We build panel-finishing cells to order for furniture and door makers, about 40 a year. Each cell needs a floor-standing robot arm with a rotating-brush tool that sands the edges of stacked panels.

1. Stacks are up to 950 mm high, on a table 300 mm above the floor. Each edge is sanded over its whole height in one pass, brushed in both directions, at a surface speed of at least 8 m/s.
2. The tool joint reaches at least 2,750 mm from the centre of the base, over a full turn. The tool must lift clear over a full stack.
3. The tool joint carries 185 kg, tool included, and follows ISO 9409-1-160-6-M10, since some customers have tools of their own.
4. A quarter turn at full reach and full load takes 2 s at most. Such a move comes every 15 s, over two shifts.
5. The tool hangs upright within 0.5 degrees wherever it works.
6. Floor space, controls included: 1,400 x 1,400 mm at most. Installed mass: 2,800 kg at most.
7. Supply: 400 V three-phase, 8 kW. Mains, signals and the output of the cell's single brush inverter come up through the floor in three 15 mm cables.
8. Wood dust is everywhere. Control enclosures are to be IP54.
9. If the controls fail at full speed, damage must stay with parts that can be renewed on site. The fence gate may unlock only when the tool has stopped turning.
10. The abrasive is renewed at the machine, with the tool left in place.
11. Cost aim: 60,000 euros each for parts and labour.
12. The maker is a machine builder with its own sand foundry. It can't grind gear teeth, and it doesn't pour walls thicker than 60 mm.

## Design

**A long tool under a high arm**

The tool settles the layout. To brush a 950 mm stack in one pass I need upright brushes about a metre long, so I take 1,060 mm of abrasive. Brushing in both directions in that pass calls for two brushes turning against each other. A single reversible brush would go round every stack twice. With drives and bearings above the brushes, the lowest point of the tool hangs 1,710 mm under the tool flange.

That length has to pass over a stack whose top is 1,250 mm above the floor. I choose a lower arm of 1,220 mm and a forearm of 1,300 mm, with the shoulder 1,879 mm high. At its highest the wrist pivot stands 1,220 + 1,300 x sin 10° = 1,446 mm over the shoulder. The flange is 160 mm under the pivot, so the tool's end rises to 1,455 mm. Without the 945 mm legs it would rise to 510 mm and hit the stack. The robot therefore stands on a pedestal, and the room between the legs takes the controller. A separate cabinet would need floor of its own.

For reach, I let the angle between the arms open to 155 degrees. Shoulder to wrist is then 2,460 mm. With 390 mm from base axis to shoulder and 255 mm from wrist to flange, that makes 3,105 mm on the level, and 3,092 mm with the abrasive's lower end level with the table.

**Keeping the tool upright without motors**

A six-axis arm could hold the tool upright, but its wrist drives would have to resist the long tool at every start. The cost aim decides against it. Two parallelograms of rods keep the flange level instead, and four driven axes remain.

Their pivots are bored within 0.2 mm zones, so each of four links can be 0.1 mm out. The play of the shoulder's spigot adds 0.1 mm to the first parallelogram, and the wrist, whose two pivots are both placed from its drive's bore, adds 0.1 mm to the second. The shortest levers, at the ends of travel, are 158 and 182 mm: 0.5/158 + 0.5/182 = 0.0059 rad, or 0.34 degrees. The rods, elbow and wrist run in preloaded tapered roller bearings, which add no play. The pins' fits and the limits of size come on top.

**What the shoulder has to hold**

An elbow motor with its reducer would put about 95 kg at the elbow and add 95 x 9.81 x 1.22 = 1.1 kN m to the shoulder. I put that drive at the shoulder too, facing the first, and move the forearm through a crank and a push rod. A counterweight on the crank carries much of the forearm's load. It is cored to walls of about 40 mm, because a solid block would be a wall over the foundry's 60.

Each shoulder drive is a 30 N m motor with a 170:1 reducer: 30 x 170 x 0.85 = 4.3 kN m continuous. I estimate that the loaded lower arm needs 5.2 kN m when level, which is too much. A spring balancer behind it pulls with 13.3 kN on a 0.246 m lever there and takes 3.3 kN m. The worst remainder is about 2.4 kN m, near 55 degrees of lean.

Tilting is harder. I estimate 12.8 kN m across the lower arm's hub at 12 m/s², while one reducer's bearings are rated for 8.8. So the arm is borne on both sides: by its reducer, and by a pin running in a spherical roller bearing in the crank's hub.

The forearm, elbow plate, push rod and wrist are A356 aluminium. The forearm should weigh some 80 kg; in iron with the same walls it would be about 130 kg heavier and load the shoulder with another 1.6 kN m. These castings are heat-treated to T6 before machining. The turret, lower arm, crank and levelling rods are ductile iron.

**Turning the base, and stopping it**

The base motor drives a hollow reducer through a 22-tooth pinion and a 76-tooth gear: 49 x 76/22 = 169 overall. The cables rise through the middle. A quarter turn in 1.75 s needs 2.05 rad/s². At 3.1 m the flange then sees 6.4 m/s² along its path and 10.0 inwards, 11.9 together. With an estimated 2,900 kg m² the drive gives about 6 kN m, against a peak of 10.8.

A fixed stop would cost part of the full turn. Instead, a lug under the turret drags a slide along a slot in the pedestal top. Past the limit, a steel tube on the slide meets the slot's end. At 140 degrees/s the stretched arm holds ½ x 2,900 x 2.44² = 8.6 kJ. The tube's section yields at π x 32.5 x 2.5 x 355 = 90.6 kN, and 95 mm of folding would just absorb that, once the drive's power is off. The drive's own peak, 10.8/0.32 = 34 kN, leaves it whole. Rubber and polyurethane buffers stand 2 degrees behind the arms' limits.

**The brush head**

Each brush is 320 mm across and driven at up to 600 rpm by a 0.75 kW gear motor, so its surface runs at π x 0.32 x 10 = 10 m/s. One inverter feeds both, with two phases crossed on one motor. Twenty-four flexible strips slide into slots in each hub. Milling such slots a metre long would be dear, so the hub is extruded, in two lengths short enough to be faced and bored on the lathe. With the ring underneath removed, the strips slide out downwards while the brush stays on its spindle.

The head is a welded aluminium frame on a box-section column. Its motor and spindle seats are machined after welding, so weld distortion doesn't reach the bearings.

**Making it forty times a year**

Forty sets pay for patterns but not for casting dies. The castings mostly have 2 degrees of draft and 3 mm of stock on machined faces, and the hollow arms and legs have walls of about 10 mm. The plinth is a box of laser-cut plate, lighter than a solid base, with the seats for the legs milled after welding. Pins and shafts are turned, and ground where bearings sit. Two cable covers are printed in PA12.

The wrist motor's leads go up the base tube, along the lower arm and through the forearm, clipped on both sides of shoulder and elbow and once more before the wrist. The brush cable runs separately up the rear rod, then through the forearm to a slip ring, because the flange turns 360 degrees either way.

Assembly goes upwards: plinth, controller, legs, pedestal top with its drive, turret, lower arm, balancer, crank and counterweight, forearm, wrist, rods, cables and head. The legs stay loose until they are pinned to the top, and their feet are tightened last. Greased pivots have plugs, and the crush tubes come out with the slide.

**Check against the brief**

1. Stack: met, 1,060 mm. Speed: 10 m/s, but open until the resonance is settled. The clamping rod in each brush ends 40 mm below the abrasive, so the table must not stand out beneath them. I expect the head to resonate near 9 Hz on the arm, so 480 to 580 rpm (8.0 to 9.7 m/s) is barred. The working speed of 600 rpm is 10 Hz, close above that guess, so the resonance has to be worked out over the whole reach and, if it lies nearer, the brushes geared to run well above it. A stiffer column could lift it right onto 10 Hz.
2. Reach, turn and lift: met, 3,092 mm, 360 degrees and 1,455 mm. The tool clears a full stack only out to about 2,600 mm, so from farther out the arm must draw in as it lifts, and on a stack's far side pass the corner first.
3. Load and joint: the flange follows the standard. The load is missed until the wrist's horn is thickened, as told at the end. The wrist reducer bears it: with its centre an estimated 0.77 m down and 0.14 m off the axis, a 185 kg tool would tilt it at 12 m/s² with 185 x (12 x 0.77 + 9.81 x 0.14) = 2.0 kN m, against a rating of 1.76, so the controls hold such a tool to 9.1 m/s², which gives 1.55.
4. Quarter turn: 1.75 s is too hard on the wrist reducer with 185 kg. At 9.1 m/s² it takes 2.0 s with ideal ramps that meet halfway, which leaves no time for smoothing and settling. The controls therefore hold a steady 1.31 rad/s between ramps of 0.6 s: 1.57/1.31 + 0.6 = 1.8 s, at √(6.8² + 5.3²) = 8.6 m/s². Time and duty are to be tested.
5. Upright: 0.34 degrees from bores and spigot; the pins' fits, limits of size and deflection to be tested.
6. Space and mass: met, 1,234 x 1,174 mm and 2,140 kg by estimate.
7. Supply: 400 V and three inlets, met. As its ramp ends, the base drive alone takes 2,900 x 1.31/0.6 x 1.31/0.85 = 9.8 kW for a moment. The buyer must say whether an 8 kW supply may be passed so briefly; if not, the amplifier needs an energy store. The mean draw is to be tested.
8. IP54: gasketed door and IP54 filters; to be tested.
9. Runaway: missed. Only the controls keep the tool off the floor and the pedestal, so a runaway arm can strike them with it. At the base's stop, a drive that still pushes with 34 kN adds 34 x 0.095 = 3.2 kJ to a tube with nothing to spare. With its power off, to be tested, above all whether the tube holds 90 kN while it folds. Even then, 90.6 kN on 0.32 m stops the arm at 10 rad/s², or 31 m/s² along the flange's path; with 18.5 inwards at full speed that makes 36, which tilts the wrist reducer with 5.4 kN m. Nor is it shown that the arms' buffers hold: at 140 degrees/s the load alone brings ½ x 185 x (2.44 x 1.22)² = 0.8 kJ to 40 mm of rubber. A safety monitor apart from the motion computer must slow the arm near floor, pedestal, buffers and stop and cut its power in time to brake, so that a softer tube will do; distances, buffers and tube have to be worked out, and work there may slow. Monitor, softer tube and the thicker horn asked for at the end aren't in the model below yet, and hold up its release. A standstill monitor on the brush motors controls the gate lock: met.
10. Abrasive: met, since the raised tool leaves 1,495 mm under the strips, which need 1,060 to slide out.
11. Cost: not costed; parts and labour have to be priced against the 60,000 euros before release.
12. Shop limits: kept for the gears, whose flanks stay unground after hardening, which costs noise and accuracy. Cast solid, the stop's lug on the turret would be 64 mm thick, and the pads of the front buffers thicker still. Chills wouldn't bring them within 60 mm, so a 30 mm hole is cored through the lug and a 36 mm one through each pad, which leaves the lug walls of 17 mm and the pads less than 60. Hubs, rod eyes and the stop's slot are cored too, with stock left for machining. Even at the lug's very tip, the crush tube's force bends it with only 90.6 x 0.056 = 5.1 kN m, or 207 MPa, and ductile iron yields at about 250.

The other thin margins are the lower arm's reducer, which may see 8.7 of its 8.8 kN m depending on how the turret flexes, and fatigue in the wrist's horn at the very end of the forearm's travel. The horn must be thickened until its fatigue sum leaves the usual margin, which adds weight at the wrist, so the tilting load on the lower arm's reducer has to be worked out again with it. The balancer springs also depend on their maker's peening and presetting, so their fatigue life at 850 MPa must be worked out with the maker before release.

design.py (build123d, millimetres) builds the pieces and their assembly, and ends with product, the parts list, where each made piece names the folder of its shop programs. Its other words: bodies: what moves as one, the first standing still; joins: how the copies of a body hold; joints: a tree, each at 0 in the pose drawn; stops: copies that meet at the end of a range; loops: pins that close a linkage; couples: gears, screws, belts and cables; followers: pushed along until they touch; springs: their two ends; cables: drawn only; order: each copy with the way it comes from, and how far; show: about six seconds of the product at work; stands: false if it is held, hung or bolted down; mounted: what a wall, door or bench holds; pushed: stays until it is moved on; yearly: how many are made in a year; spec: the ratings, loads, sizes and flows of such a product; drives: what moves each axis; tools: tool points with their payload; tolerances: datums, sizes and fits that matter, by piece. Part 1 of 6:

FILE: design.py
"""Brush-sanding robot: a four-axis palletizer on a pedestal, with two upright abrasive brushes."""

import math
from contextlib import contextmanager
from functools import cache

from build123d import *


# ---- Pose
YAW = 199  # the arm's heading
LEAN = 7  # the lower arm leans back
DROOP = 27  # the forearm points down

# ---- Linkage, seen from the arm's left: X to the rear, Y up, Z to the left
SHOULDER = (-390, 360)  # from the turret's underside
LOWER_ARM, FOREARM = 1220, 1300
CRANK, CRANK_LEAD = 630, 9  # the crank and the forearm's tail stand this many degrees above the forearm's line
REAR_OFFSET, FRONT_OFFSET = (475, 265), (-540, 280)  # the levelling rods from the arms that they follow
WRIST_OUT, WRIST_DOWN = 255, 160

# ---- Foundry and fits
DRAFT, STOCK = 2, 3
PLAY, RUNNING, PRESS, LEAD = 0.05, 0.08, 0.08, 1  # off a shaft that slips in or runs, on one that is pressed; lead-in chamfer
SPIGOT_PLAY, SNUG = 0.2, 0.02  # off a large spigot; off a seat that grips a bought key or ring
PLUG, PLUG_L = 8, 10  # in the grease ports
CLIP_T, CLIP_BOSS_R = 3, 13  # clips for the harness
CLIP_SIZES = {"Cable clip": (30, 20, 28, 6), "Small clip": (16, 12, 20, 5), "Conduit clip": (38, 20, 32, 5)}  # bore, width, from its screw to its middle, thread
PIN_D, PIN_L = 10, 24  # spring pins ISO 8752, half in each piece: they clock the joints that carry an axis's torque
ZERO_D, ZERO_DEPTH = 8, 12  # reamed holes in neighbouring links: a gauge in both masters the axis
FIXTURE_D = 6.6  # holes by which a casting is screwed to the machine's table
PITCH = {3: 0.5, 4: 0.7, 5: 0.8, 6: 1, 8: 1.25, 10: 1.5, 12: 1.75, 16: 2, 20: 2.5}
CLEAR = {3: 3.4, 4: 4.5, 5: 5.5, 6: 6.6, 8: 9, 10: 11, 12: 13.5, 16: 17.5, 20: 22}
HEAD = {3: 5.5, 4: 7, 5: 8.5, 6: 10, 8: 13, 10: 16, 12: 18, 16: 24, 20: 30}
SINK = {6: 11, 8: 15, 10: 18, 12: 20, 16: 26, 20: 33}

# ---- Plinth
PLINTH_X, PLINTH_Y, PLINTH_TOP = 980, 920, 440
FLOOR_T, WALL_T, DECK_T, MOUNT_T, MOUNT_INSET = 25, 10, 10, 20, 20
WALL_H = PLINTH_TOP - MOUNT_T - DECK_T - FLOOR_T
MOUNT_WINDOW = (440, 250, 30)  # under the controller, for welding and painting the plinth's inside
FLOOR_X, FLOOR_Y, TAB_R, TAB = 1160, 1076, 82, (535, 505)
ANCHORS = [(sx * x, sy * y) for x, y in ((570, 490), (52, 502)) for sx in (1, -1) for sy in (1, -1)]
ANCHOR_H = 65  # of the studs that are bonded into the floor
LEVELLERS = [(sx * 505, sy * 545) for sx in (1, -1) for sy in (1, -1)]
SPARE_HOLES = [(x + dx, sy * 360 + dy) for x in (100, -175) for sy in (1, -1) for dx in (-32, 32) for dy in (-32, 32)] + [(436, 34), (-436, 34)]
POCKET_W, POCKET_H, POCKET_UP, POCKET_PITCH = 225, 85, 108, {"long": 570, "short": 490}
GUSSET_T, GUSSET_OUT, GUSSET_PITCH = 15, 70, 170
RISER_Y, RISER_SLOT = -476, (70, 24)  # where the supply cables come up from the floor

# ---- Pedestal
LEG_H, LEG_W, LEG_IN, LEG_OUT, LEG_WALL, LEG_ANGLE = 945, 150, 415, 550, 9, 42
LEG_ANGLES = (LEG_ANGLE, 180 - LEG_ANGLE, 180 + LEG_ANGLE, -LEG_ANGLE)
LEG_KNEE, LEG_HEAD_IN, LEG_HEAD_OUT, LEG_ARCH, LEG_PAD = 765, 285, 490, 260, 38
FOOT_T, FOOT_IN, FOOT_OUT, FOOT_W = 25, 368, 595, 210
FOOT_HOLE = 18.5  # ISO 273 coarse: each leg follows its dowel in the top
FOOT_SEAT_D, FOOT_SEAT = 250, 1  # milled level in the welded plinth
FOOT_SCREWS = [(r, side * 30) for r in (392, 573) for side in (1, -1)]
LEG_SCREWS = [(r, side * 38) for r in (345, 445) for side in (1, -1)]
LEG_DOWEL, LEG_FIXTURE, LEG_FOOT_FIXTURE = (470, 0), [(320, 40), (320, -40)], [(575, 11), (575, -11)]
TOP_T, TOP_R, TOP_FLAT = 55, 495, 170
PEDESTAL_TOP = PLINTH_TOP - FOOT_SEAT + LEG_H + TOP_T
GEAR_ROOM_R, GEAR_ROOM_FLOOR, GEAR_CASE_R, GEAR_CASE_H = 194, 94, 220, 130
TOP_FIXTURE, TOP_PORTS = [(0, 330), (170, -368), (310, -150), (-350, 0)], [(0, 155), (0, -155)]
SENSOR, SENSOR_AT, SENSOR_SCREWS = 40, (383, 250), [(0, 28), (0, -28)]  # the reference switch of axis 1: a cube at a radius and an angle
SENSOR_FOOT = 20  # under the cube, whose face looks inward at the turret's lug
TOP_CLIP, UNDER_CLIP = (-268, -368), (-320, -90)  # for its lead

# ---- End stops, OVERRUN degrees behind the controller's limits
LEAN_RANGE, DROOP_RANGE, OVERRUN = (-44, 100), (-10, 126), 2  # the lower arm forward of upright; the forearm under level
ELBOW_RANGE = (25, 155)  # between lower arm and forearm
BUFFER_D, BUFFER_H, BUFFER_STUD = 60, 40, 20  # on the turret's chin for axes 2 and 3, and in the lower arm's fork for the angle between them
ELBOW_PADS, ELBOW_PAD = [(-335, 72, -85), (270, 15, -77)], (76, 32, 90)  # under the forearm: x, y and the way it looks; length, thickness, and width outside
FORK_BRIDGES = [(968, 122, 146), (990, -52, -28)]  # they carry those buffers: x of the free edge, y from and to
# Axis 1 turns more than once, so a lug under the turret drags a slide along a slot, squarely from either side, until a tube on the slide meets the slot's end.
DOG_R, DOG_D, DOG_H, DOG_CORE = 320, 64, 56, 30  # the lug is cored, since solid it would be a wall of over 60
SLIDE, SLIDE_NOSE, SLIDE_Y, SLIDE_PLAY = (140, 50, 41), (48, 30, 63), -310, 1  # length, width and height; its play on each side and under the gibs
CRUSH_TUBE, CRUSH_SOCKET = (35, 2.5, 140), 15  # diameter, wall, length
SLIDE_TRAVEL = round(DOG_R * math.sin(math.radians(OVERRUN)) + (DOG_D + SLIDE_NOSE[0]) / 2)
SLOT = (2 * (SLIDE_TRAVEL + CRUSH_TUBE[2] - CRUSH_SOCKET) + SLIDE[0], SLIDE[1] + 2 * SLIDE_PLAY, SLIDE[2] + SLIDE_PLAY)
SLOT_CORNER, SLOT_FLOOR, SLOT_DRAINS, SLOT_DRAIN_D = 9, 20, (-135, 135), 14
GIB, GIB_SCREWS, GIB_SCREW_Y, GIB_SEAT = (180, 45, 12), (-72, -24, 24, 72), 40, (95, 70)  # their seat is milled level: half its length and width

# ---- Hollow reducers of axes 1 and 4: z = 0 where the case seats, +z to the output
AXIS_1 = dict(case_d=480, case_h=72, spigot_d=400, spigot_h=40, case_screws=(220, 16, 12), case_grip=40, out_d=380, out_h=85, out_screws=(150, 12, 16),
              tube_d=90, tube_bore=80, gear_pilot=110, gear_screws=(66, 6, 8), gear_at=58, gear_w=28, module=3, teeth=76, pinion=22, ratio=49, motor_at=GEAR_CASE_H, seal=(110, 12),
              seal_lead=85.3, pin_angle=11.25, port_angle=101.25)
AXIS_4 = dict(case_d=230, case_h=36, spigot_d=182, spigot_h=22, case_screws=(103, 8, 10), case_grip=25, out_d=160, out_h=44, out_screws=(63, 6, 10),
              tube_d=60, tube_bore=50, gear_pilot=74, gear_screws=(46, 6, 6), gear_at=38, gear_w=20, module=2, teeth=84, pinion=22, ratio=20, motor_at=90, seal=(75, 8),
              seal_lead=56.1, pin_angle=0, port_angle=0)
TUBE_PROUD, CASE_PORT = 9, 9  # a tube's end past its seal; the grease outlet under the end of a reducer's case
TURRET_Z = PEDESTAL_TOP + 80
TURRET_SEAT = PEDESTAL_TOP + AXIS_1["out_h"] - TURRET_Z

# ---- Servo motors: z = 0 at the flange, +z along the shaft
LARGE_MOTOR = dict(square=174, pilot=114.3, circle=200, screw=12, flange=12, length=235, cap_d=132, cap_h=52, shaft=35, shaft_l=70, collar=12, key=(10, 8, 45), end_screw=10)
SMALL_MOTOR = dict(square=130, pilot=110, circle=145, screw=8, flange=10, length=160, cap_d=108, cap_h=42, shaft=22, shaft_l=50, collar=10, key=(6, 6, 32), end_screw=8)
PILOT_H = 5
LARGE_TORQUE, SMALL_TORQUE, EFFICIENCY, OVERLOAD = 30, 7, 0.85, 2.5  # continuous N m at the shaft; of the gearing; what a reducer bears over its rating

# ---- Shoulder reducers: z = 0 where the case seats on its link, +z to the motor
RV_D, RV_FLANGE, RV_SPIGOT_D, RV_SPIGOT_H, RV_FACE, RV_PILOT_D, RV_ROOM, RV_RATIO = 370, 40, 316, 25, 105, 200, 50, 170
RV_CASE_SCREWS, RV_OUT_SCREWS = (172.5, 16, 12), (130, 20, 12)
FLANGE_D, FLANGE_T, FLANGE_RISE_D, FLANGE_RISE, FLANGE_SPIGOT_D, FLANGE_SPIGOT_H, FLANGE_BORE = 470, 16, 380, 6, 390, 20, 70
FLANGE_SCREWS, FLANGE_PINS = (215, 12, 12), (4, -4)
FLANGE_FIXTURE, FLANGE_FIXTURE_INNER = [(170, 0), (-170, 0)], (47, 4)  # the first lie outside the grease room's seals, the others wholly inside
HUB_R, GREASE_R = 205, 125
CASE_PIN_ANGLE, CARRIER_PIN, CARRIER_RING = 11.25, (-RV_OUT_SCREWS[0], 0), 233
FLANGE_PORT, DRAIN_DEPTH, ARM_DRAIN, CRANK_DRAIN = (106, 0), 38, 123.75, 191.25  # grease goes in beside the motor, and out at the hub's rim between two screws

# ---- Turret
BASE_T, BASE_FRONT, BASE_REAR = 43, -330, 230
NEAR_CHEEK, FAR_CHEEK, FAR_EAR = (185, 225), (-365, -325), (-105, -85)
ARM_SEAT = NEAR_CHEEK[1] - FLANGE_SPIGOT_H - RV_FACE
CRANK_SEAT = FAR_CHEEK[0] + FLANGE_SPIGOT_H + RV_FACE
HORN = (SHOULDER[0] + REAR_OFFSET[0], SHOULDER[1] + REAR_OFFSET[1])
TRUNNION, EAR_R, EAR_T = (246, 356), 68, 20
TURRET_CLIPS, DUCT_CLIP = [(-185, -112), (185, -230), (-150, 112)], (76, 325)  # x and z on the base; on the cheek under the duct
DUCT_H, DUCT_WALL, DUCT_SCREWS = 52, 3, [(20, 400), (80, 400), (88, 130), (-150, 72)]
LEAD_HOLE, LEAD_HOLE_D = (-250, 93), 44  # in the near cheek
CHEEK_RIBS = [[(-125, 522, 7), (-12, 630, 7)], [(171, 110, 7), (180, 242, 7)], [(180, 242, 7), (209, 271, 7)]]
VANE, VANE_TOP, VANE_FACE, VANE_SCREWS = (60, 36, 3), 30, NEAR_CHEEK[1] + 12, [(18, 18), (-18, 18)]  # on the base's rim; its notch stands over a mark on the reducer when axis 1 is at zero
TURRET_ZERO = (-60, 270)  # seen from above

# ---- Pivots: a pin in one link, two tapered roller bearings in the eye of the other; z = 0 at the pin's link
BEARING_S, BEARING_L = (45, 75, 20, 15.5), (65, 100, 23, 17.5)  # 32009 X and 32013 X: bore, outside, width, the cup's width
SHIM, END_SHIM = 0.5, 52  # one at each pivot, chosen for the bearings' preload; the bore of those on the large shafts
SEAL_S, SEAL_L = (50, 68, 7), (80, 100, 10)
CAGE_ROOM, CUP_LIP, KEEPER_D = 4, 3.5, 52  # what the cages leave free: beside a cup, inside its rim, and round a cone's small face
PIN_GRIP, PIN_FLANGE_D, PIN_FLANGE_T, PIN_SCREWS = 50, 94, 14, (36, 4, 8)
EYE_GAP, EYE_W, EYE_R = 2, 56, 58
CAP_D, CAP_T, CAP_SCREWS, CAP_GRIP, FLANGE_GRIP = 110, 10, (47, 4, 6), 3.5, 5.5
SHAFT_FLANGE_D, SHAFT_SCREWS, KEEPER_SCREWS, LARGE_CAP_D, LARGE_CAP_SCREWS = 140, (56, 6, 8), (19, 3, 10), 140, (61, 4, 6)

# ---- Lower arm: X from shoulder to elbow, Y forward. Rows: x, y from and to, z from and to, corner radius
ARM_ROWS = [(120, -140, 150, -104, 94, 24), (260, -114, 165, -105, 140, 24), (510, -78, 190, -105, 140, 24), (710, -66, 172, -105, 120, 24),
            (970, -55, 180, -157, 170, 24), (1120, -70, 140, -157, 157, 24), (1220, -92, 92, -157, 157, 24)]
ARM_PARTING, ARM_WALL, ARM_BACK = 20, 10, -110
FORK_GAP, FORK_OUT, FORK_ROOT, PRONG_R = 115, 160, 880, 110
ARM_OVALS, ARM_OVAL = (375, 620, 810), (90, 56)
LUG_RADIUS, LUG_ANGLE, LUG_R, LUG_T, LUG_GAP = 250, -103, 42, 25, 56
ARM_CLIPS = [(400, -58, -117), (780, -28, -133)]  # the faces of their bosses
ARM_FIXTURE = [(330, -40), (330, 120), (800, -10), (800, 120)]
# The lower arm is borne on both sides: by its reducer, and by a pin in its hub that runs in a spherical roller bearing in the crank's hub
BEARING_H, HUB_BEARING = (45, 85, 28), -122  # BS2-2209-2RS; its face toward the arm
HUB_POST_R, HUB_POST_END, HUB_RIBS, HUB_RIB_T, HUB_PIN_D, HUB_PIN_SUNK = 48, -113, 4, 12, 60, 70
HUB_SOCKET_R, HUB_SOCKET_END, HUB_SOCKET_DEPTH = 62, -120, 45

# ---- Balancer: X from the trunnions to the rear
DRUM_Z, DRUM_D, DRUM_BORE, DRUM_FRONT, DRUM_REAR, DRUM_BOSS = 50, 246, 214, -295, 285, 126
DRUM_SCREWS, DRUM_HEAD_T, DRUM_NOSE = (118, 8, 8), 22, 60
DRUM_HOLE = 60  # for the core's print, plugged
DRUM_LUG = (80, 120, 15, 60)  # underneath: where along the drum, how far out, its radius, and half its width
ROD_D, ROD_STUD, ROD_EYE_R, ROD_EYE_W, BUSH_D, BUSH_L = 40, 30, 36, 44, 44, 20  # bushes to ISO 3547
WIPER, PISTON_T, SPRING_LONGEST, SPRING_STEP = (40, 50, 7), 22, 520, 6
# Two nested springs of opposite hands, hot-coiled, peened and preset: 33 N/mm together, 5.3 kN at their longest, 14.7 kN and 850 MPa at full lean,
# where the coils keep the gaps of EN 13906
OUTER_SPRING, INNER_SPRING = dict(d=202, wire=18, coils=8.5, free=690, raised=0), dict(d=158, wire=14, coils=10.5, free=660, raised=SPRING_STEP)

# ---- Crank and counterweight: X from the shoulder through the crank pin
CRANK_FACE, CRANK_HUB = CRANK_SEAT + PIN_GRIP, CRANK_SEAT + RV_ROOM + 20
WEIGHT_SCREWS, WEIGHT_DOWELS = [(735, -75), (745, 75), (815, 5), (905, 105)], [(715, 0), (825, 95)]
CRANK_FIXTURE, CRANK_SEATS = [(330, 0), (500, 0)], ((-220, 230), (565, 1020))  # machined from and to
TONGUE_END, TONGUE_T, WEIGHT_MID, WEIGHT_HALF, WEIGHT_SPAN, WEIGHT_WALL = 692, 50, -270, 80, 300, 40
WEIGHT_HOLE_D, CRANK_LUG_R = 56, 30  # for the core's prints, plugged; the lugs that meet the buffers
WEIGHT_EYES, WEIGHT_FIXTURE = [(1162, 83), (1052, -265)], [(1090, 70), (1185, 20)]

# ---- Forearm: X from the elbow to the rear, Y up
FOREARM_ROWS = [(-1300, -64, 64, -70, 70, 20), (-1110, -58, 56, -68, 68, 20), (-850, -22, 148, -82, 82, 22), (-520, 45, 272, -104, 104, 24), (-290, 80, 292, -105, 105, 24),
                (-110, -5, 258, -103, 103, 24), (110, -5, 208, -98, 98, 24), (400, 42, 172, -66, 62, 22), (490, 46, 162, -45, 41, 18), (620, 50, 148, -36, 8, 14)]
FOREARM_WALL, FOREARM_HUB_R, FOREARM_HUB, FOREARM_TIP_R, FOREARM_TIP, TAIL_FACE = 10, 88, 108, 80, 78, -40
FOREARM_OVALS, FOREARM_OVAL = (-560, -830), (110, 48)
FOREARM_CLIPS, FOREARM_SMALL_CLIPS, FOREARM_EARTH = [(190, 130, -105), (-1160, 30, -81)], [(95, 165, 105), (-1105, -15, -81)], (-1160, -20, -76)  # the faces of their bosses
FOREARM_SLOTS, SLOT_GROMMET = [(330, 180, 84), (-40, 242, 76), (-1000, 83, 111)], (6, 22)  # cable ways on top: x, y and the way each looks; wall and height of their grommets
FOREARM_PORTS, FOREARM_WAY = {0: (230, 310), -FOREARM: (180, 270)}, (125, -35)  # grease in and out at each hub; an opening under the tail
FOREARM_FIXTURE = [(-1000, 30), (-400, 180), (250, 105)]

# ---- Elbow plate and rods
PLATE_IN, PLATE_OUT, PLATE_HUB_R, PLATE_BOSS_R, PLATE_HUB, PLATE_PARTING = 185, 235, 148, 80, (166, 245), 217
PLATE_FIXTURE = [(-330, 150), (290, 150)]
REAR_PIVOT = PLATE_OUT + 6  # the faces of the rear rod's pivots, on turret and plate: the rod clears the shoulder flange by 8
PLATE_CLIPS = [(235, 110, 120), (-8, 125, 0)]  # x, y and the way to its cable
SLEEVE = (CLEAR[6], 9, 4)  # in the printed covers, for the screws to bear on
COVER_H, COVER_WALL, COVER_SCREWS = 55, 3, [(30, -88), (98, 15), (58, 118), (-92, 10)]
PUSH_ROD_ROWS = [(0, -44, 44, 21), (190, -125, 8, 22), (500, -178, -34, 24), (760, -164, -24, 24), (1030, -112, 14, 22), (1220, -44, 44, 21)]  # x, y from and to, half width
CHANNEL, CHANNEL_FROM, CHANNEL_TO, CHANNEL_SCREWS, CHANNEL_CUFF = (60, 40, 2), 232, 1075, (300, 1000), 26
CHANNEL_SKIRT, CHANNEL_BAND = 56, 10
REAR_ROD_SECTION, FRONT_ROD_SECTION, ROD_FIXTURE, PUSH_FIXTURE = (52, 32), (40, 36), 95, [(110, -35), (1110, -25)]

# ---- Wrist: X from its pivot to the rear, Y up
WRIST_UNDER, WRIST_DRUM_R, WRIST_CHEEK, WRIST_NEAR, WRIST_FAR, WRIST_BOSS_R = -100, 124, (88, 123), 150, -126, 80
WRIST_MOTOR_ANGLE, WRIST_PORTS = 50, [(35, 60), (35, -60)]  # forward of the far side; to fill the gear room and to vent it, about axis 4
WRIST_ZERO, SLIP_RING, SLIP_STUB, SLIP_ARM = 135, (70, 95), (51, 14), 62  # an angle about axis 4; the slip ring's body, its seat in the tube and the reach of its arm
WRIST_CLIP, WRIST_EARTH = (-125, -60), (-185, -72)  # on the far cheek
TOOL_D, TOOL_T, TOOL_PILOT, TOOL_SCREWS, TOOL_PIN = 200, 20, 100, (80, 6, 10), 10  # ISO 9409-1-160-6-M10

# ---- Brush head: z = 0 at the tool flange, the brushes to -y
BRUSH_X, BRUSH_Y, BRUSH_D, BRUSH_L, STRIPS, STRIP_TIP = 220, -205, 320, 1060, 24, 28
HUB_D, HUB_BORE, HUB_SLOT, HUB_SLOT_R, HUB_MOUTH, HUB_SCREWS, HUB_CAP_T = 180, 157, 7, 85, 4, (69, 3, 6), 12
HUB_L, BOTTOM_CAP_D, STRIP_RING, STRIP_RING_SCREWS = BRUSH_L - HUB_CAP_T, 162, (50, 3), (45, 3, 6)  # with the ring off, the strips slide out past the cap
HUB_HALF, HUB_SEAT = HUB_L / 2, (120, 6)  # the hub is two lengths, so that the lathe can face them and bore the seats for the caps
BALANCE_HOLES = (69, 12, 12)  # in both caps, but for the places of the screws: set screws up to 60 long correct 8,500 g mm a plane, to ISO 21940 G 6.3
# The head's first mode is 14 Hz by itself and about 9 Hz on the arm. The inverter skips 480 to 580 rpm; at 600, balanced brushes shake their lower ends by 0.5 mm. 1.5 g put 10 MPa on the welds under the adapter.
COLUMN_W, COLUMN_D, COLUMN_WALL, COLUMN_R, COLUMN_FRONT, COLUMN_END, ADAPTER_T, ADAPTER_PILOT = 160, 80, 8, 10, 90, -1400, 30, 14
COLUMN_WAYS, WAY_D = dict(front=-170, side=-345, back=-670, box=-1120), 25  # cable holes
COLUMN_SPARE_WAYS = (-915, -1065)
# The weldment ends at the spindle plate, so that its seats are faced and its bores cut in line after welding; the guard's post is screwed on below
POST_FLANGE, POST_SCREWS, POST_WAY, SPOT_FACE, ADAPTER_STOCK = (220, 100, 12), [(sx * 98, sy * 28) for sx in (1, -1) for sy in (1, -1)], (120, 50), 2, 5
HOUSING_TOP, HOUSING_T, HOUSING_H, HOUSING_X, HOUSING_FRONT, RIB_X, SPINDLE_PLATE_T = -400, 12, 140, 308, -310, 60, 20
HOUSING_UNDER = HOUSING_TOP - HOUSING_T - HOUSING_H - SPINDLE_PLATE_T
MOTOR_SEAT, MOTOR_SEAT_D, QUILL_FACE = HOUSING_TOP - SPOT_FACE, 168, HOUSING_UNDER + SPOT_FACE
WEB_T, WEB_FRONT, HOUSING_BACK = 10, -70, -72
SIDE_X, SIDE_HOLES, SIDE_HOLE_D = 297, (-222, -114), 68
BEARING_B, QUILL_D, QUILL_L, QUILL_FLANGE, QUILL_SCREWS = (40, 68, 15), 88, 100, (150, 12), (65, 4, 8)  # 6008-2RS
QUILL_SEAT, QUILL_SLIDE, WAVE_SPRING = BEARING_B[1] - SNUG, BEARING_B[1] + SNUG, (57, 67, 3)  # the upper bearing locates; the lower one slides, under a wave spring
SPINDLE_FLANGE, SPINDLE_PILOT, SPINDLE_PIN_R, NUT_H, TIE_ROD = (110, 12), 50, 42, 11, 1130  # the tie rod is drawn to 50 N m by its two jammed nuts
SPANNER_HOLE = (8, 15)  # in the spindle's flange, to hold it by
COUPLING_SCREWS = (11, 49)  # heights of its set screws
BRUSH_TOP = QUILL_FACE - QUILL_FLANGE[1] - 4 - SPINDLE_FLANGE[1]
BRUSH_MOTOR_D, BRUSH_MOTOR_H, BRUSH_MOTOR_SCREWS, BRUSH_MOTOR_PILOT, BRUSH_SHAFT, BRUSH_KEY = 204, 308, (65, 4, 8), 110, 19, (6, 6, 20)  # IEC B14 flange 160
GUARD_BACK, GUARD_WING, GUARD_ANGLE, GUARD_TOP, GUARD_H, GUARD_T, GUARD_R = 280, 200, 28, -590, 1095, 3, 4
BOX, BOX_Z, BOX_GLAND, HEAD_EARTH = (110, 300, 120), -1130, 70, (30, -900)

# ---- Controller: z = 0 on the plinth
CASE_X, CASE_FRONT, CASE_REAR, CASE_H, CASE_RETURN, SHEET_T, BEND_R = 580, -170, 220, 466, 28, 2, 2
CLINCH_HOLE, CLINCH_D, CLINCH_H, CLINCH_SHANK = 6.4, 8.7, 2, 0.9  # nuts M5 for the door
PANEL_EARTH, DOOR_EARTH, LUG_H = (75, 172), (-100, 110), 2
CASE_FEET = [(sx * 305, y) for sx in (1, -1) for y in (-100, 150)]
DOOR, DOOR_OPENING, DOOR_Z, DOOR_GAP, GASKET = (510, 416), (450, 376), 253, 2, (25, 3)  # the door swings between the legs and over their feet
DOOR_SCREWS, DOOR_FACE = [(sx * 244, DOOR_Z + sz * 180) for sx in (1, -1) for sz in (1, -1)], CASE_REAR + 2 * SHEET_T + DOOR_GAP
HINGE_D, HINGE_L, HINGE_PIN, HINGES = 10, 30, (5, 18), (150, 360)
GRILLE_W, GRILLE_OUT, GRILLE_H, GRILLE_PITCH, GRILLE_SLOT = 570, 45, 205, 83, 6
LOUVRE, LOUVRE_PITCH, LOUVRES = (58, 4), 12, 15
HOOD_X, HOOD_W, HOOD_Z, HOOD_SLOPE, HOOD_ANGLE = -120, 240, 150, 95, 58
GLAND_D, GLAND_FLATS, GLAND_PITCH = 25, 32, 45
INLETS, OUTLETS = [(GLAND_PITCH * k - 170, 62) for k in range(4)], [(GLAND_PITCH * (k - 3.5), 120) for k in (*range(8), -1)]  # glands in the front wall and the roof
STOP_AT, SOCKET_AT, SWITCH_AT = (195, 395), (110, 395), (-170, 375)  # on the door: stop button, socket for the pendant, main switch
SWITCH_BODY = (84, 70)  # across and deep
FAN_AT, EXIT_AT, FAN_CUT, FAN_DEPTH, EXIT_DEPTH, FAN_FACE, FAN_T, FAN_PITCH = (105, 180), (90, 340), 177, 85, 20, 204, 10, 190  # low in the door, and high in a side wall
MAT, MAT_T = 170, 6  # under the louvres of both
RESISTOR, RESISTORS, RESISTOR_FEET, RESISTOR_LEAD = (400, 70, 27), [(-65, 408), (-65, 322)], (140, 8), (-182, 14)  # behind the grille, outside the sealed case
BLOWER, BLOWER_AT, BLOWER_SCREWS, BLOWER_LEAD = (127, 25), (210, 355), [(-52, -52), (-52, 52)], (40, 0)  # it blows along their fins
CONDUIT_CLIP, ROOF_CLIP = (-192, 390), (-225, 165)  # y and z on the grille's side; x and y on the roof
PANEL_Y, PANEL_T, PANEL_H = -150, 5, 450
UNITS = {"Servo amplifier": (-107, 305, 230, 230, 200), "Motion computer": (59, 305, 90, 230, 170), "Power supply": (140, 358, 60, 120, 120),  # x, z, width, height, depth
         "Safety relay": (199, 362, 45, 100, 120), "Contactor": (153, 228, 90, 90, 95), "Standstill monitor": (212, 228, 22, 90, 120), "Breaker": (160, 120, 60, 70, 90),
         "Battery box": (-186, 133, 70, 58, 62), "Terminal block": (-70, 135, 150, 40, 70)}
BOARD, BOARD_AT, BOARD_HOLES, STANDOFF = (100, 80, 1.6), (70, 115), [(sx * 45, sy * 35) for sx in (1, -1) for sy in (1, -1)], 10
BOARD_HOLE, BOARD_HEADERS = 3.2, {"supply": (-43, 0), "brakes": (10, 32), "amplifier": (10, -32)}


# ======== Ways of drawing
def polar(radius, angle):
    return Vector(radius * math.cos(math.radians(angle)), radius * math.sin(math.radians(angle)))


def xy(point):
    return tuple(point)[:2]


def ring(screws, start=0):
    """The places of a ring of screws (radius, count, thread)."""
    return [xy(polar(screws[0], start + 360 * k / screws[1])) for k in range(screws[1])]


def belt(circles, inset=0):
    """The outline that runs anticlockwise round circles (x, y, r); a negative r is a hollow corner, 0 a sharp one."""
    circles = [(Vector(x, y), r - inset) for x, y, r in circles]
    pairs = list(zip(circles, circles[1:] + circles[:1]))
    normals = [math.degrees(math.atan2((b - a).Y, (b - a).X) - math.acos((p - q) / (b - a).length)) for (a, p), (b, q) in pairs]
    edges = []
    for ((a, p), (b, q)), now, then in zip(pairs, normals, normals[1:] + normals[:1]):
        edges.append(Edge.make_line(a + polar(p, now), b + polar(q, now)))
        turn = (then - now) % 360 if q > 0 else -((now - then) % 360)
        if q:
            edges.append(Edge.make_three_point_arc(*(b + polar(q, now + turn * part) for part in (0, 0.5, 1))))
    face = Face(Wire(edges))
    return face if face.normal_at().Z > 0 else -face


def disc(x, y, radius):
    return Face(Wire.make_circle(radius, Plane(origin=(x, y, 0))))


def slab(outline, low, high, parting=None, edge=0, draft=DRAFT):
    """A cast slab from low to high with rounded edges, drafted both ways from the parting if it has one."""
    with BuildPart() as part:
        if parting is None:
            extrude(Pos(0, 0, low) * outline, high - low)
        else:
            for face, height in ((outline, high - parting), (-outline, parting - low)):
                if height > 0:
                    extrude(Pos(0, 0, parting) * face, height, taper=draft)
        ends = [z for z in (low, high) if z != parting]
        if edge:
            fillet([e for z in ends for e in part.edges().filter_by_position(Axis.Z, z - 0.01, z + 0.01)], edge)
    return part.part


def eased(rows, count):
    """Rows at even steps, on curves that pass through the given ones and never overshoot them."""
    rates = [[(v - u) / (b[0] - a[0]) for u, v in zip(a, b)] for a, b in zip(rows, rows[1:])]
    slopes = [rates[0], *([2 * p * q / (p + q) if p * q > 0 else 0 for p, q in zip(a, b)] for a, b in zip(rates, rates[1:])), rates[-1]]
    out = []
    for i in range(count):
        x = rows[0][0] + (rows[-1][0] - rows[0][0]) * i / (count - 1)
        k = max(n for n in range(len(rows) - 1) if rows[n][0] <= x)
        h = rows[k + 1][0] - rows[k][0]
        t = (x - rows[k][0]) / h
        out.append([(1 + 2 * t) * (1 - t) ** 2 * a + t * (1 - t) ** 2 * h * p + t * t * (3 - 2 * t) * b + t * t * (t - 1) * h * q
                    for a, b, p, q in zip(rows[k], rows[k + 1], slopes[k], slopes[k + 1])])
    return out


def beam(rows, parting=0, wall=0, creased=False):
    """A cast beam along X, widest at the parting; with wall, the room inside it."""
    sections = []
    for k, (x, y0, y1, z0, z1, r) in enumerate(rows):
        a, b = rows[max(k - 1, 0)], rows[min(k + 1, len(rows) - 1)]
        in0, in1 = (wall * math.hypot(1, (b[i] - a[i]) / (b[0] - a[0])) for i in (1, 2))
        y0, y1, z0, z1, r = y0 + in0, y1 - in1, z0 + wall, z1 - wall, max(r - wall, 4)
        up, down = (r + math.tan(math.radians(DRAFT)) * (h - r + 3) for h in (z1 - parting, parting - z0))
        corners = [(y1, parting, 0), (y1 - up, z1 - r, r), (y0 + up, z1 - r, r), (y0, parting, 0), (y0 + down, z0 + r, r), (y1 - down, z0 + r, r)]
        sections.append(Plane.YZ.offset(x) * belt(corners).outer_wire())
    return Solid.make_loft(sections, ruled=creased)


def broken(profile, size=0.5):
    """A turned outline (r, z), anticlockwise, with its outside corners chamfered; a third number sets that corner's chamfer."""
    out, points = [], [Vector(*p[:2]) for p in profile]
    for k, here in enumerate(points):
        before, after = (points[k - 1] - here).normalized(), (points[(k + 1) % len(points)] - here).normalized()
        cut = profile[k][2] if len(profile[k]) > 2 else size
        if cut and here.X > 0 and after.cross(before).Z > 0.99:
            out += [xy(here + before * cut), xy(here + after * cut)]
        else:
            out.append(xy(here))
    return out


def half_section(profile, size=0.5):
    """The sketch that is revolved about Z."""
    return Face(Wire.make_polygon([(r, 0, z) for r, z in broken(profile, size)]))


def turned(profile, size=0.5):
    with BuildPart() as part:
        revolve(half_section(profile, size), Axis.Z)
    return part.part


def facing(origin, way, x=None):
    """The plane on a face at origin that looks along way."""
    return Plane(origin, z_dir=way) if x is None else Plane(origin, x, way)


def over(z):
    return Plane.XY.offset(z)


def under(z):
    return Plane((0, 0, z), (1, 0, 0), (0, 0, -1))


def on(plane, points):
    """Places on a face: on one that looks along Z the points are the piece's own x and y."""
    flip = -1 if plane.z_dir.Z < -0.99 else 1
    return Locations(*[plane.location * Pos(x, y * flip) for x, y, *_ in points])


class Cut(BasePartObject):
    """A round cut down from the face that it stands on."""

    def __init__(self, profile):
        super().__init__(Solid.revolve(Face(Wire.make_polygon([(r, 0, z) for r, z in profile])), 360, Axis.Z), mode=Mode.SUBTRACT)


def point_depth(d):
    return d / 2 / math.tan(math.radians(59))


def Bore(d, depth, lead=0, above=0):
    mouth = [(d / 2, -lead), (d / 2 + lead, 0)] if lead else [(d / 2, 0)]
    top = [(mouth[-1][0], above)] if above else []
    return Cut([(0, -depth), (d / 2, -depth), *mouth, *top, (0, above)] if lead or not above else [(0, -depth), (d / 2, -depth), *top, (0, above)])


def Drilled(d, depth):
    return Cut([(0, -depth - point_depth(d)), (d / 2, -depth), (d / 2, 0), (0, 0)])


def Tapped(d, depth):
    """A blind thread, with the core hole three pitches deeper."""
    core, deep = round(d - PITCH[d] - 0.01, 1), depth + 3 * PITCH[d]
    return Cut([(0, -deep - point_depth(core)), (core / 2, -deep), (core / 2, -depth), (d / 2, -depth), (d / 2, 0), (0, 0)])


def Port(depth):
    """A grease hole with the thread for its plug."""
    core, thread = round(PLUG - PITCH[PLUG] - 0.01, 1), PLUG_L + 5
    return Cut([(0, -depth), (core / 2, -depth), (core / 2, -thread), (PLUG / 2, -thread), (PLUG / 2, 0), (0, 0)])


def PinHole():
    return Drilled(PIN_D, PIN_L / 2 + 1)


def on_rim(radius, angle, z=0):
    """A place on a round about Z, looking outward."""
    return Rot(0, 0, angle) * Plane.YZ.offset(radius).location * Pos(0, z)


def clip_boss(x, y, z):
    """On the side of a beam, out to z."""
    root = z - math.copysign(19, z)
    return slab(disc(x, y, CLIP_BOSS_R), min(z, root), max(z, root), root, 1.5, 5)


def oblong(x0, y0, x1, y1, r):
    return belt([(x0 + r, y0 + r, r), (x1 - r, y0 + r, r), (x1 - r, y1 - r, r), (x0 + r, y1 - r, r)])


def Sunk(d, depth, sink):
    """The hole for a cap screw whose head is sunk."""
    return Cut([(0, -depth), (CLEAR[d] / 2, -depth), (CLEAR[d] / 2, -sink), (SINK[d] / 2, -sink), (SINK[d] / 2, 0), (0, 0)])


def Faced(d, height=STOCK + 3):
    """Takes the stock off a boss, down to the face that it stands on."""
    return Cut([(0, 0), (d / 2, 0), (d / 2, height), (0, height)])


def pin_seat(part, at, face, way):
    """The bore and screw holes for a pivot pin whose link has its face at z = face; way: to the side of the eye."""
    front, back = (over(face), under(face - PIN_GRIP)) if way > 0 else (under(face), over(face + PIN_GRIP))
    with BuildPart() as seat:
        add(part)
        with on(front, [at]):
            Faced(2 * EYE_R + 30, 25)
        with on(back, [at]):
            Faced(PIN_FLANGE_D + 4, 25)
            Bore(SEAL_S[0], PIN_GRIP, LEAD)
        with on(back, [Vector(*xy(at)) + Vector(p) for p in ring(PIN_SCREWS, 45)]):
            Tapped(PIN_SCREWS[2], 17)
    return seat.part


def eye_ports(at, middle, way):
    """Grease goes in and out between the cups."""
    return [Pos(*at) * on_rim(EYE_R + 1.5, angle, middle + way * (SEAL_S[2] + CAGE_ROOM + BEARING_S[2] - EYE_W / 2)) for angle in (90, 270)]


def bearing_eye(part, at, middle, way):
    """The seats for seal, bearings and cap in a rod's eye; way: to the side of the cap."""
    cap, seal = (over(middle + EYE_W / 2), under(middle - EYE_W / 2))[::way]
    with BuildPart() as eye:
        add(part)
        for plane in (cap, seal):
            with on(plane, [at]):
                Faced(2 * EYE_R + 12, 25)
        with on(cap, [at]):
            Bore(BEARING_S[1], EYE_W - SEAL_S[2] - CAGE_ROOM, LEAD)
        with on(seal, [at]):
            Bore(SEAL_S[1], EYE_W, LEAD / 2)
        with Locations(*eye_ports(at, middle, way)):
            Port(EYE_R - BEARING_S[1] / 2 + 4)
        with on(cap, [Vector(*xy(at)) + Vector(p) for p in ring(CAP_SCREWS, 45)]):
            Tapped(CAP_SCREWS[2], 14)
    return eye.part


def drain(angle):
    """On a hub's rim, seen from the reducer's seat."""
    return on_rim(HUB_R - 1, angle, -DRAIN_DEPTH)


CASE_PIN = xy(polar(RV_CASE_SCREWS[0], CASE_PIN_ANGLE))


def reducer_seat(part, face, angle):
    """The face, spigot bore and screw holes for a shoulder reducer; angle: where its grease drains."""
    with BuildPart() as seat:
        add(part)
        with on(face, [(0, 0)]):
            Faced(2 * HUB_R + 2, 45)
            Bore(RV_SPIGOT_D, RV_SPIGOT_H + 3, LEAD)
        with on(face, ring(RV_CASE_SCREWS)):
            Tapped(RV_CASE_SCREWS[2], 23)
        with Locations(face.location * Pos(CASE_PIN)):
            PinHole()
        with Locations(face.location * drain(angle)):
            Port(60)
    return seat.part


# ======== Pedestal
def leg_outline(inset, head):
    """X up from the foot, Y out from axis 1."""
    arch = (LEG_H - 285, LEG_IN - LEG_ARCH, -LEG_ARCH)
    return belt([(-40, LEG_IN + 30, 30), arch, (LEG_H - 28, LEG_HEAD_IN + 32, 30), (head, LEG_HEAD_IN + 32, 30), (head, LEG_HEAD_OUT - 48, 30),
                 (LEG_KNEE - 20, LEG_OUT - 120, 120), (-40, LEG_OUT - 30, 30)], inset)


@cache
def leg_body():
    half, lean = FOOT_W / 2, math.tan(math.radians(1.2))
    with BuildPart() as foot:
        plan = [(FOOT_IN - 2, 0, 0), (FOOT_IN + 14, -45, 14), (FOOT_IN + 62, 14 - half, 14), (FOOT_OUT - 72, 14 - half, 14), (FOOT_OUT - 14, -38, 14), (FOOT_OUT + 2, 0, 0)]
        extrude(Plane.YZ.offset(-10) * belt(plan + [(y, -z, r) for y, z, r in plan[4:0:-1]]), FOOT_T + 10)
    with BuildPart() as ends:  # the head is a wedge, thickest at the parting; a core shapes the sole
        with BuildSketch(Plane.XZ):
            Polygon((-STOCK, -half), (LEG_H + STOCK, -half), (LEG_H + STOCK + lean * half, 0), (LEG_H + STOCK, half), (-STOCK, half), align=None)
        extrude(amount=700, both=True)
    with BuildPart() as leg:
        add(foot.part)
        add(slab(leg_outline(0, LEG_H + 45), -LEG_W / 2, LEG_W / 2, 0, 24))
        add(ends.part, mode=Mode.INTERSECT)
    return leg.part


@cache
def leg_room():
    with BuildPart() as room:
        add(slab(leg_outline(LEG_WALL, LEG_H + 45), LEG_WALL - LEG_W / 2, LEG_W / 2 - LEG_WALL, 0, 24 - LEG_WALL))
        split(bisect_by=Plane.YZ.offset(LEG_H - LEG_PAD), keep=Keep.BOTTOM)
        extrude(Plane.YZ.offset(LEG_H - LEG_PAD - 5) * disc(395, 0, 26), 100)
    return room.part


def make_leg():
    top, foot = Plane.YZ.offset(LEG_H), Plane.YZ.offset(FOOT_T)
    with BuildPart() as leg:
        add(leg_body())
        add(leg_room(), mode=Mode.SUBTRACT)
        split(bisect_by=top, keep=Keep.BOTTOM)
        split(bisect_by=Plane.YZ, keep=Keep.TOP)
        with on(foot, FOOT_SCREWS):
            Bore(FOOT_HOLE, FOOT_T)
        with on(top, LEG_SCREWS):
            Tapped(16, 25)
        with on(top, [LEG_DOWEL]):
            Drilled(10, 16)
        with on(top, LEG_FIXTURE):
            Bore(FIXTURE_D, 160)
        with on(foot, LEG_FOOT_FIXTURE):
            Bore(FIXTURE_D, FOOT_T)
    return leg.part


def at_legs(points):
    return [xy(polar(r, angle) + polar(t, angle + 90)) for angle in LEG_ANGLES for r, t in points]


def centre_distance(axis):
    return axis["module"] * (axis["teeth"] + axis["pinion"]) / 2


MOTOR_1 = (-centre_distance(AXIS_1), 0)


def case_pin(axis):
    return xy(polar(axis["case_screws"][0], axis["pin_angle"]))


def carrier_pin(axis):
    return axis["out_screws"][0], 0


def case_port(axis):
    """The grease outlet, at the far end of the reducer from its inlet."""
    return on_rim(axis["case_d"] / 2, axis["port_angle"], axis["case_h"] - CASE_PORT)


GIBS_AT = [Pos(0, SLIDE_Y) * Rot(0, 0, angle) for angle in (0, 180)]
SENSOR_SEAT = Rot(0, 0, SENSOR_AT[1]) * Pos(SENSOR_AT[0], 0)


def motor_screws(motor, at=(0, 0), turn=0):
    return [xy(Vector(at) + Vector(p)) for p in ring((motor["circle"] / 2, 4), 45 + turn)]


@cache
def pedestal_top_body():
    """z = 0 on top. The gear room of axis 1 hangs under it."""
    corners = [(x, y, 12) for x, y in at_legs([(TOP_R - 12, -TOP_FLAT / 2), (TOP_R - 12, TOP_FLAT / 2)])]
    pad = LARGE_MOTOR["square"] / 2 - 14
    with BuildPart() as top:
        add(slab(belt(corners), -TOP_T + 3, 0, 0, 4))
        for angle in LEG_ANGLES:  # pads for the legs
            add(slab(Rot(0, 0, angle) * belt([(300, -62, 15), (472, -62, 15), (472, 62, 15), (300, 62, 15)]), -TOP_T - STOCK, -TOP_T + 4, -TOP_T + 4))
        for (x0, y0, _), (x1, y1, _) in zip(corners[1::2], corners[2::2] + corners[:1]):  # pockets between them, but for the side of the stop
            middle = Vector(x0 + x1, y0 + y1) / 2
            if middle.Y < SLIDE_Y:
                continue
            half, inside = math.hypot(x1 - x0, y1 - y0) / 2 - 65, 268
            pocket = belt([(middle.length - 30, -half, 22), (middle.length - 30, half, 22), (inside, half - 70, 22), (inside, 70 - half, 22)])
            add(slab(Rot(0, 0, math.degrees(math.atan2(middle.Y, middle.X))) * pocket, -TOP_T - 4, -18, -TOP_T - 4, 8, 4), mode=Mode.SUBTRACT)
        add(slab(oblong(-170, SLIDE_Y - 38, 170, SLIDE_Y + 38, 20), -SLOT[2] - SLOT_FLOOR, -TOP_T + 4, -TOP_T + 4, 4))  # a rib under the slot
        add(slab(disc(*UNDER_CLIP, CLIP_BOSS_R), -TOP_T, -16, -16, 1.5, 5))
        add(slab(disc(0, 0, GEAR_CASE_R), 6 - GEAR_CASE_H, -TOP_T + 4, -TOP_T + 4, 12))
        add(slab(belt([(MOTOR_1[0] + x * pad, y * pad, 18) for x, y in ((-1, -1), (1, -1), (1, 1), (-1, 1))]), -GEAR_CASE_H - STOCK, -TOP_T + 4, -TOP_T + 4))
        add(slab(disc(0, 0, 72), -GEAR_CASE_H - STOCK, -GEAR_CASE_H + 10, -GEAR_CASE_H + 10))
        add(slab(disc(0, 0, AXIS_1["case_d"] / 2 + 5), 0, STOCK, 0))
        add(slab(oblong(-GIB_SEAT[0], SLIDE_Y - GIB_SEAT[1], GIB_SEAT[0], SLIDE_Y + GIB_SEAT[1], 8), 0, STOCK, 0))
    return top.part


def pedestal_top_room():
    with BuildPart() as room:
        add(slab(disc(0, 0, GEAR_ROOM_R), -GEAR_ROOM_FLOOR, 10, 10, 8))
        add(slab(disc(0, 0, 50), -GEAR_CASE_H - 10, 4 - GEAR_ROOM_FLOOR, 4 - GEAR_ROOM_FLOOR))
        add(slab(disc(*MOTOR_1, 41), -GEAR_CASE_H - 10, 8 - GEAR_ROOM_FLOOR, 8 - GEAR_ROOM_FLOOR))
        half_l, half_w = SLOT[0] / 2 - STOCK, SLOT[1] / 2 - STOCK  # the stop's slot, before it is milled
        add(slab(oblong(-half_l, SLIDE_Y - half_w, half_l, SLIDE_Y + half_w, SLOT_CORNER - STOCK), STOCK - SLOT[2], 10, 10))
    return room.part

def make_pedestal_top():
    motor_face = under(-GEAR_CASE_H)
    with BuildPart() as top:
        add(pedestal_top_body())
        add(pedestal_top_room(), mode=Mode.SUBTRACT)
        split(bisect_by=Plane.XY, keep=Keep.BOTTOM)
        split(bisect_by=over(-GEAR_CASE_H), keep=Keep.TOP)
        for angle in LEG_ANGLES:
            add(slab(Rot(0, 0, angle) * belt([(295, -70, 12), (480, -70, 12), (480, 70, 12), (295, 70, 12)]), -TOP_T - 10, -TOP_T), mode=Mode.SUBTRACT)
        Bore(AXIS_1["spigot_d"], AXIS_1["spigot_h"] + 3, LEAD)
        with on(Plane.XY, ring(AXIS_1["case_screws"])):
            Tapped(12, 23)
        with on(Plane.XY, [case_pin(AXIS_1)]):
            PinHole()
        with on(Plane.XY, [Vector(TURRET_ZERO).rotate(Axis.Z, YAW - 180)]):
            Drilled(ZERO_D, ZERO_DEPTH)
        with on(Plane.XY, at_legs(LEG_SCREWS)):
            Sunk(16, TOP_T, 17)
        with on(Plane.XY, at_legs([LEG_DOWEL])):
            Bore(10, TOP_T)
        with on(Plane.XY, TOP_FIXTURE):
            Bore(FIXTURE_D, TOP_T)
        with on(motor_face, [(0, 0)]):
            Bore(*AXIS_1["seal"], LEAD)
        with on(motor_face, [MOTOR_1]):
            Bore(LARGE_MOTOR["pilot"], PILOT_H + 2, LEAD)
        with on(motor_face, motor_screws(LARGE_MOTOR, MOTOR_1)):
            Tapped(12, 21)
        with on(under(6 - GEAR_CASE_H), TOP_PORTS):  # the grease inlet, and a drain
            Port(GEAR_CASE_H - GEAR_ROOM_FLOOR)
        with BuildSketch():
            with Locations((0, SLIDE_Y)):
                RectangleRounded(*SLOT[:2], SLOT_CORNER)
        extrude(amount=-SLOT[2], mode=Mode.SUBTRACT)
        with on(Plane.XY, [(x, SLIDE_Y) for x in SLOT_DRAINS]):  # dust falls through
            Bore(SLOT_DRAIN_D, SLOT[2] + SLOT_FLOOR)
        with Locations(*[gib * Pos(x, GIB_SCREW_Y) for gib in GIBS_AT for x in GIB_SCREWS]):
            Tapped(10, 22)
        with Locations(*[SENSOR_SEAT * Pos(at) for at in SENSOR_SCREWS], TOP_CLIP, under(-TOP_T).location * Pos(UNDER_CLIP[0], -UNDER_CLIP[1])):
            Tapped(5, 10)
    return top.part


def make_stop_slide():
    """z = 0 underneath."""
    with BuildPart() as slide:
        with BuildSketch():
            Rectangle(*SLIDE[:2])
        extrude(amount=SLIDE[2])
        with BuildSketch(over(SLIDE[2])):
            RectangleRounded(*SLIDE_NOSE[:2], 2)
        extrude(amount=SLIDE_NOSE[2])
        for way in (1, -1):
            with on(facing((way * SLIDE[0] / 2, 0, SLIDE[2] / 2), (way, 0, 0)), [(0, 0)]):
                Bore(CRUSH_TUBE[0] + 0.2, CRUSH_SOCKET, LEAD / 2)
    return slide.part


def make_crush_tube():
    d, wall, length = CRUSH_TUBE
    with BuildPart() as tube:
        with BuildSketch():
            Circle(d / 2)
            Circle(d / 2 - wall, mode=Mode.SUBTRACT)
        extrude(amount=length)
    return tube.part


def make_slide_gib():
    """y = 0 in the middle of the slot."""
    with BuildPart() as gib:
        with BuildSketch():
            with Locations((0, SLIDE_NOSE[1] / 2 + 2 * SLIDE_PLAY + GIB[1] / 2)):
                RectangleRounded(*GIB[:2], 5)
            with Locations(*[(x, GIB_SCREW_Y) for x in GIB_SCREWS]):
                Circle(CLEAR[10] / 2, mode=Mode.SUBTRACT)
        extrude(amount=GIB[2])
    return gib.part


# ======== Turret: X to the rear, Y up from its underside, Z to the arm's left
TURRET_WINDOW = [(-118, 150, 20), (40, 150, 20), (40, 356, 20), (-48, 356, 20)]
TURRET_FIXTURE_SIDE, TURRET_FIXTURE_BASE = [(-200, 62), (15, 75)], [(150, -260), (20, -300), (-200, -250), (-260, -60), (-250, 150), (-150, 160), (165, 145), (150, -150)]
LUG, DOG = xy(polar(LUG_RADIUS, LUG_ANGLE)), polar(DOG_R, 270 - YAW)


def buffer_seat(lean, at, normal):
    """Where a buffer stands whose face meets the lower arm at that lean, and the way it looks; at, normal: that place on the arm, and the way it looks."""
    return Vector(SHOULDER) + (at + polar(BUFFER_H, normal)).rotate(Axis.Z, 90 + lean), -polar(1, normal + 90 + lean)


ARM_FRONT = [Vector(x, y) for x, _, y, *_ in ARM_ROWS[:2]]
REAR_BUFFER = buffer_seat(LEAN_RANGE[0] - OVERRUN, Vector(LUG) + polar(LUG_R, LUG_ANGLE - 72), LUG_ANGLE - 72)  # meets the balancer's lugs
FRONT_BUFFER = buffer_seat(LEAN_RANGE[1] + OVERRUN, (ARM_FRONT[0] + ARM_FRONT[1]) / 2, 90 + Vector(1, 0).get_angle(ARM_FRONT[1] - ARM_FRONT[0]))  # meets the arm's front
CRANK_BUFFER_Z = CRANK_SEAT + 32  # a lug on the crank meets one more at each place
BUFFERS = [(REAR_BUFFER, (ARM_PARTING, ARM_SEAT - 12)), (FRONT_BUFFER, (ARM_PARTING - 34, ARM_PARTING + 34)), (REAR_BUFFER, (CRANK_BUFFER_Z,)), (FRONT_BUFFER, (CRANK_BUFFER_Z,))]
BUFFER_SEATS = [Plane(at + Vector(0, 0, z), (0, 0, 1), way) for (at, way), places in BUFFERS for z in places]
ARM_ZERO = Vector(SHOULDER) + polar(LUG_RADIUS, 90 + LUG_ANGLE)  # in line with the balancer's pin when the lower arm is upright


def crank_lug(buffer, droop):
    """The middle of the lug that meets a buffer at that droop."""
    at, way = buffer
    return (at + way * (BUFFER_H + CRANK_LUG_R) - Vector(SHOULDER)).rotate(Axis.Z, -droop - CRANK_LEAD)


CRANK_LUGS = [crank_lug(REAR_BUFFER, DROOP_RANGE[0] - OVERRUN), crank_lug(FRONT_BUFFER, DROOP_RANGE[1] + OVERRUN)]
CRANK_ZERO = Vector(SHOULDER) + CRANK_LUGS[0].rotate(Axis.Z, CRANK_LEAD)  # in line with the first lug when the forearm is level


def buffer_pad(buffer, places):
    """It stands on the chin, or out from its tip."""
    at, way = buffer
    side, edge = way.rotate(Axis.Z, -90), BUFFER_D / 2 + 2
    corners = [(-edge, -8), (-edge, -32), (edge, -32), (edge, -8)] if buffer is REAR_BUFFER else [(-edge, -8), (-edge, -22), (130, -104), (84, -8)]
    return slab(belt([(*xy(at + side * u + way * v), 8) for u, v in corners]), places[0] - edge - 4, places[-1] + edge + 4)


def pad_core(buffer, places):
    """A hole along a front pad, which would be a wall of over 60."""
    at, way = buffer
    return slab(disc(*xy(at + way.rotate(Axis.Z, -90) * 60 - way * 38), 18), places[0] - 40, places[-1] + 40)


@cache
def turret_body():
    round_housing, toe = (*SHOULDER, FLANGE_D / 2), (BASE_FRONT + 22, 27, 25)
    near = belt([toe, (190, 27, 25), (315, 150, -100), (*TRUNNION, EAR_R), (190, 479, -55), (*HORN, 80), (-185, 567, -40), round_housing])
    far = belt([toe, (30, 27, 25), (30, 62, 25), round_housing])
    plan = belt([(BASE_FRONT + 40, 40 - VANE_FACE, 40), (BASE_REAR - 50, 50 - VANE_FACE, 50), (BASE_REAR - 120, -FAR_CHEEK[0] - 132, 120), (BASE_FRONT + 40, -FAR_CHEEK[0] - 52, 40)])
    with BuildPart() as turret:
        extrude(Plane((0, 0, 0), (1, 0, 0), (0, 1, 0)) * plan, BASE_T)
        fillet(turret.edges().group_by(Axis.Y)[-1], 8)
        add(slab(near, *NEAR_CHEEK, NEAR_CHEEK[0] + 10, 8))
        add(slab(far, *FAR_CHEEK, FAR_CHEEK[1] - 10, 8))
        add(slab(disc(*SHOULDER, FLANGE_D / 2 - 4), NEAR_CHEEK[1] - 10, NEAR_CHEEK[1] + STOCK, NEAR_CHEEK[1] - 10))
        add(slab(disc(*SHOULDER, FLANGE_D / 2 - 4), FAR_CHEEK[0] - STOCK, FAR_CHEEK[0] + 10, FAR_CHEEK[0] + 10))
        add(slab(disc(*HORN, 66), NEAR_CHEEK[0] + 10, REAR_PIVOT + STOCK, NEAR_CHEEK[0] + 10))
        add(slab(belt([(150, 27, 22), (200, 27, 22), (*TRUNNION, EAR_R)]), *FAR_EAR, None, 6))
        add(slab(disc(*TRUNNION, 54), FAR_EAR[0] - STOCK, FAR_EAR[0] + 5))
        add(slab(belt([(198, 35, 12), (198, 150, 12)]), FAR_EAR[0] + 8, NEAR_CHEEK[0] + 12))  # rear wall under the balancer
        add(slab(belt([(-306, 29, 14), (-445, 140, 14)]), FAR_CHEEK[1] - 12, NEAR_CHEEK[0] + 12))  # chin under the hubs
        for buffer, places in BUFFERS:
            add(buffer_pad(buffer, places))
        for rib in CHEEK_RIBS:
            add(slab(belt(rib), NEAR_CHEEK[1] - 10, NEAR_CHEEK[1] + 7, NEAR_CHEEK[1] - 10, 3))
        with Locations(Plane((DOG.X, 0, -DOG.Y), (1, 0, 0), (0, -1, 0))):  # the lug that drags the stop's slide
            add(turned([(0, -5), (DOG_D / 2 + 6, -5, 0), (DOG_D / 2 + 6, 0), (DOG_D / 2 + 2, 2), (DOG_D / 2, 8), (DOG_D / 2, DOG_H, 3), (0, DOG_H)], 0))
    return turret.part


def turret_openings():
    """What is cast open."""
    with BuildPart() as openings:
        add(slab(disc(*SHOULDER, FLANGE_SPIGOT_D / 2 - 4), FAR_CHEEK[0] - 30, NEAR_CHEEK[1] + 30))
        add(slab(belt(TURRET_WINDOW), NEAR_CHEEK[0] - 5, NEAR_CHEEK[1] + 30))
        add(slab(disc(*LEAD_HOLE, LEAD_HOLE_D / 2), NEAR_CHEEK[0] - 5, NEAR_CHEEK[1] + 30))
        add(slab(disc(*HORN, SEAL_S[0] / 2 - 4), NEAR_CHEEK[0] - 10, REAR_PIVOT + 20))
        add(slab(disc(*TRUNNION, SEAL_S[0] / 2 - 4), FAR_EAR[0] - 10, NEAR_CHEEK[1] + 30))
        extrude(Plane((0, -5, 0), (1, 0, 0), (0, 1, 0)) * disc(0, 0, AXIS_1["tube_d"] / 2 - 3), BASE_T + 10)
        extrude(Plane((DOG.X, -DOG_H - 5, -DOG.Y), (1, 0, 0), (0, 1, 0)) * disc(0, 0, DOG_CORE / 2), BASE_T + DOG_H + 10)
        for buffer, places in BUFFERS[1::2]:
            add(pad_core(buffer, places))
    return openings.part
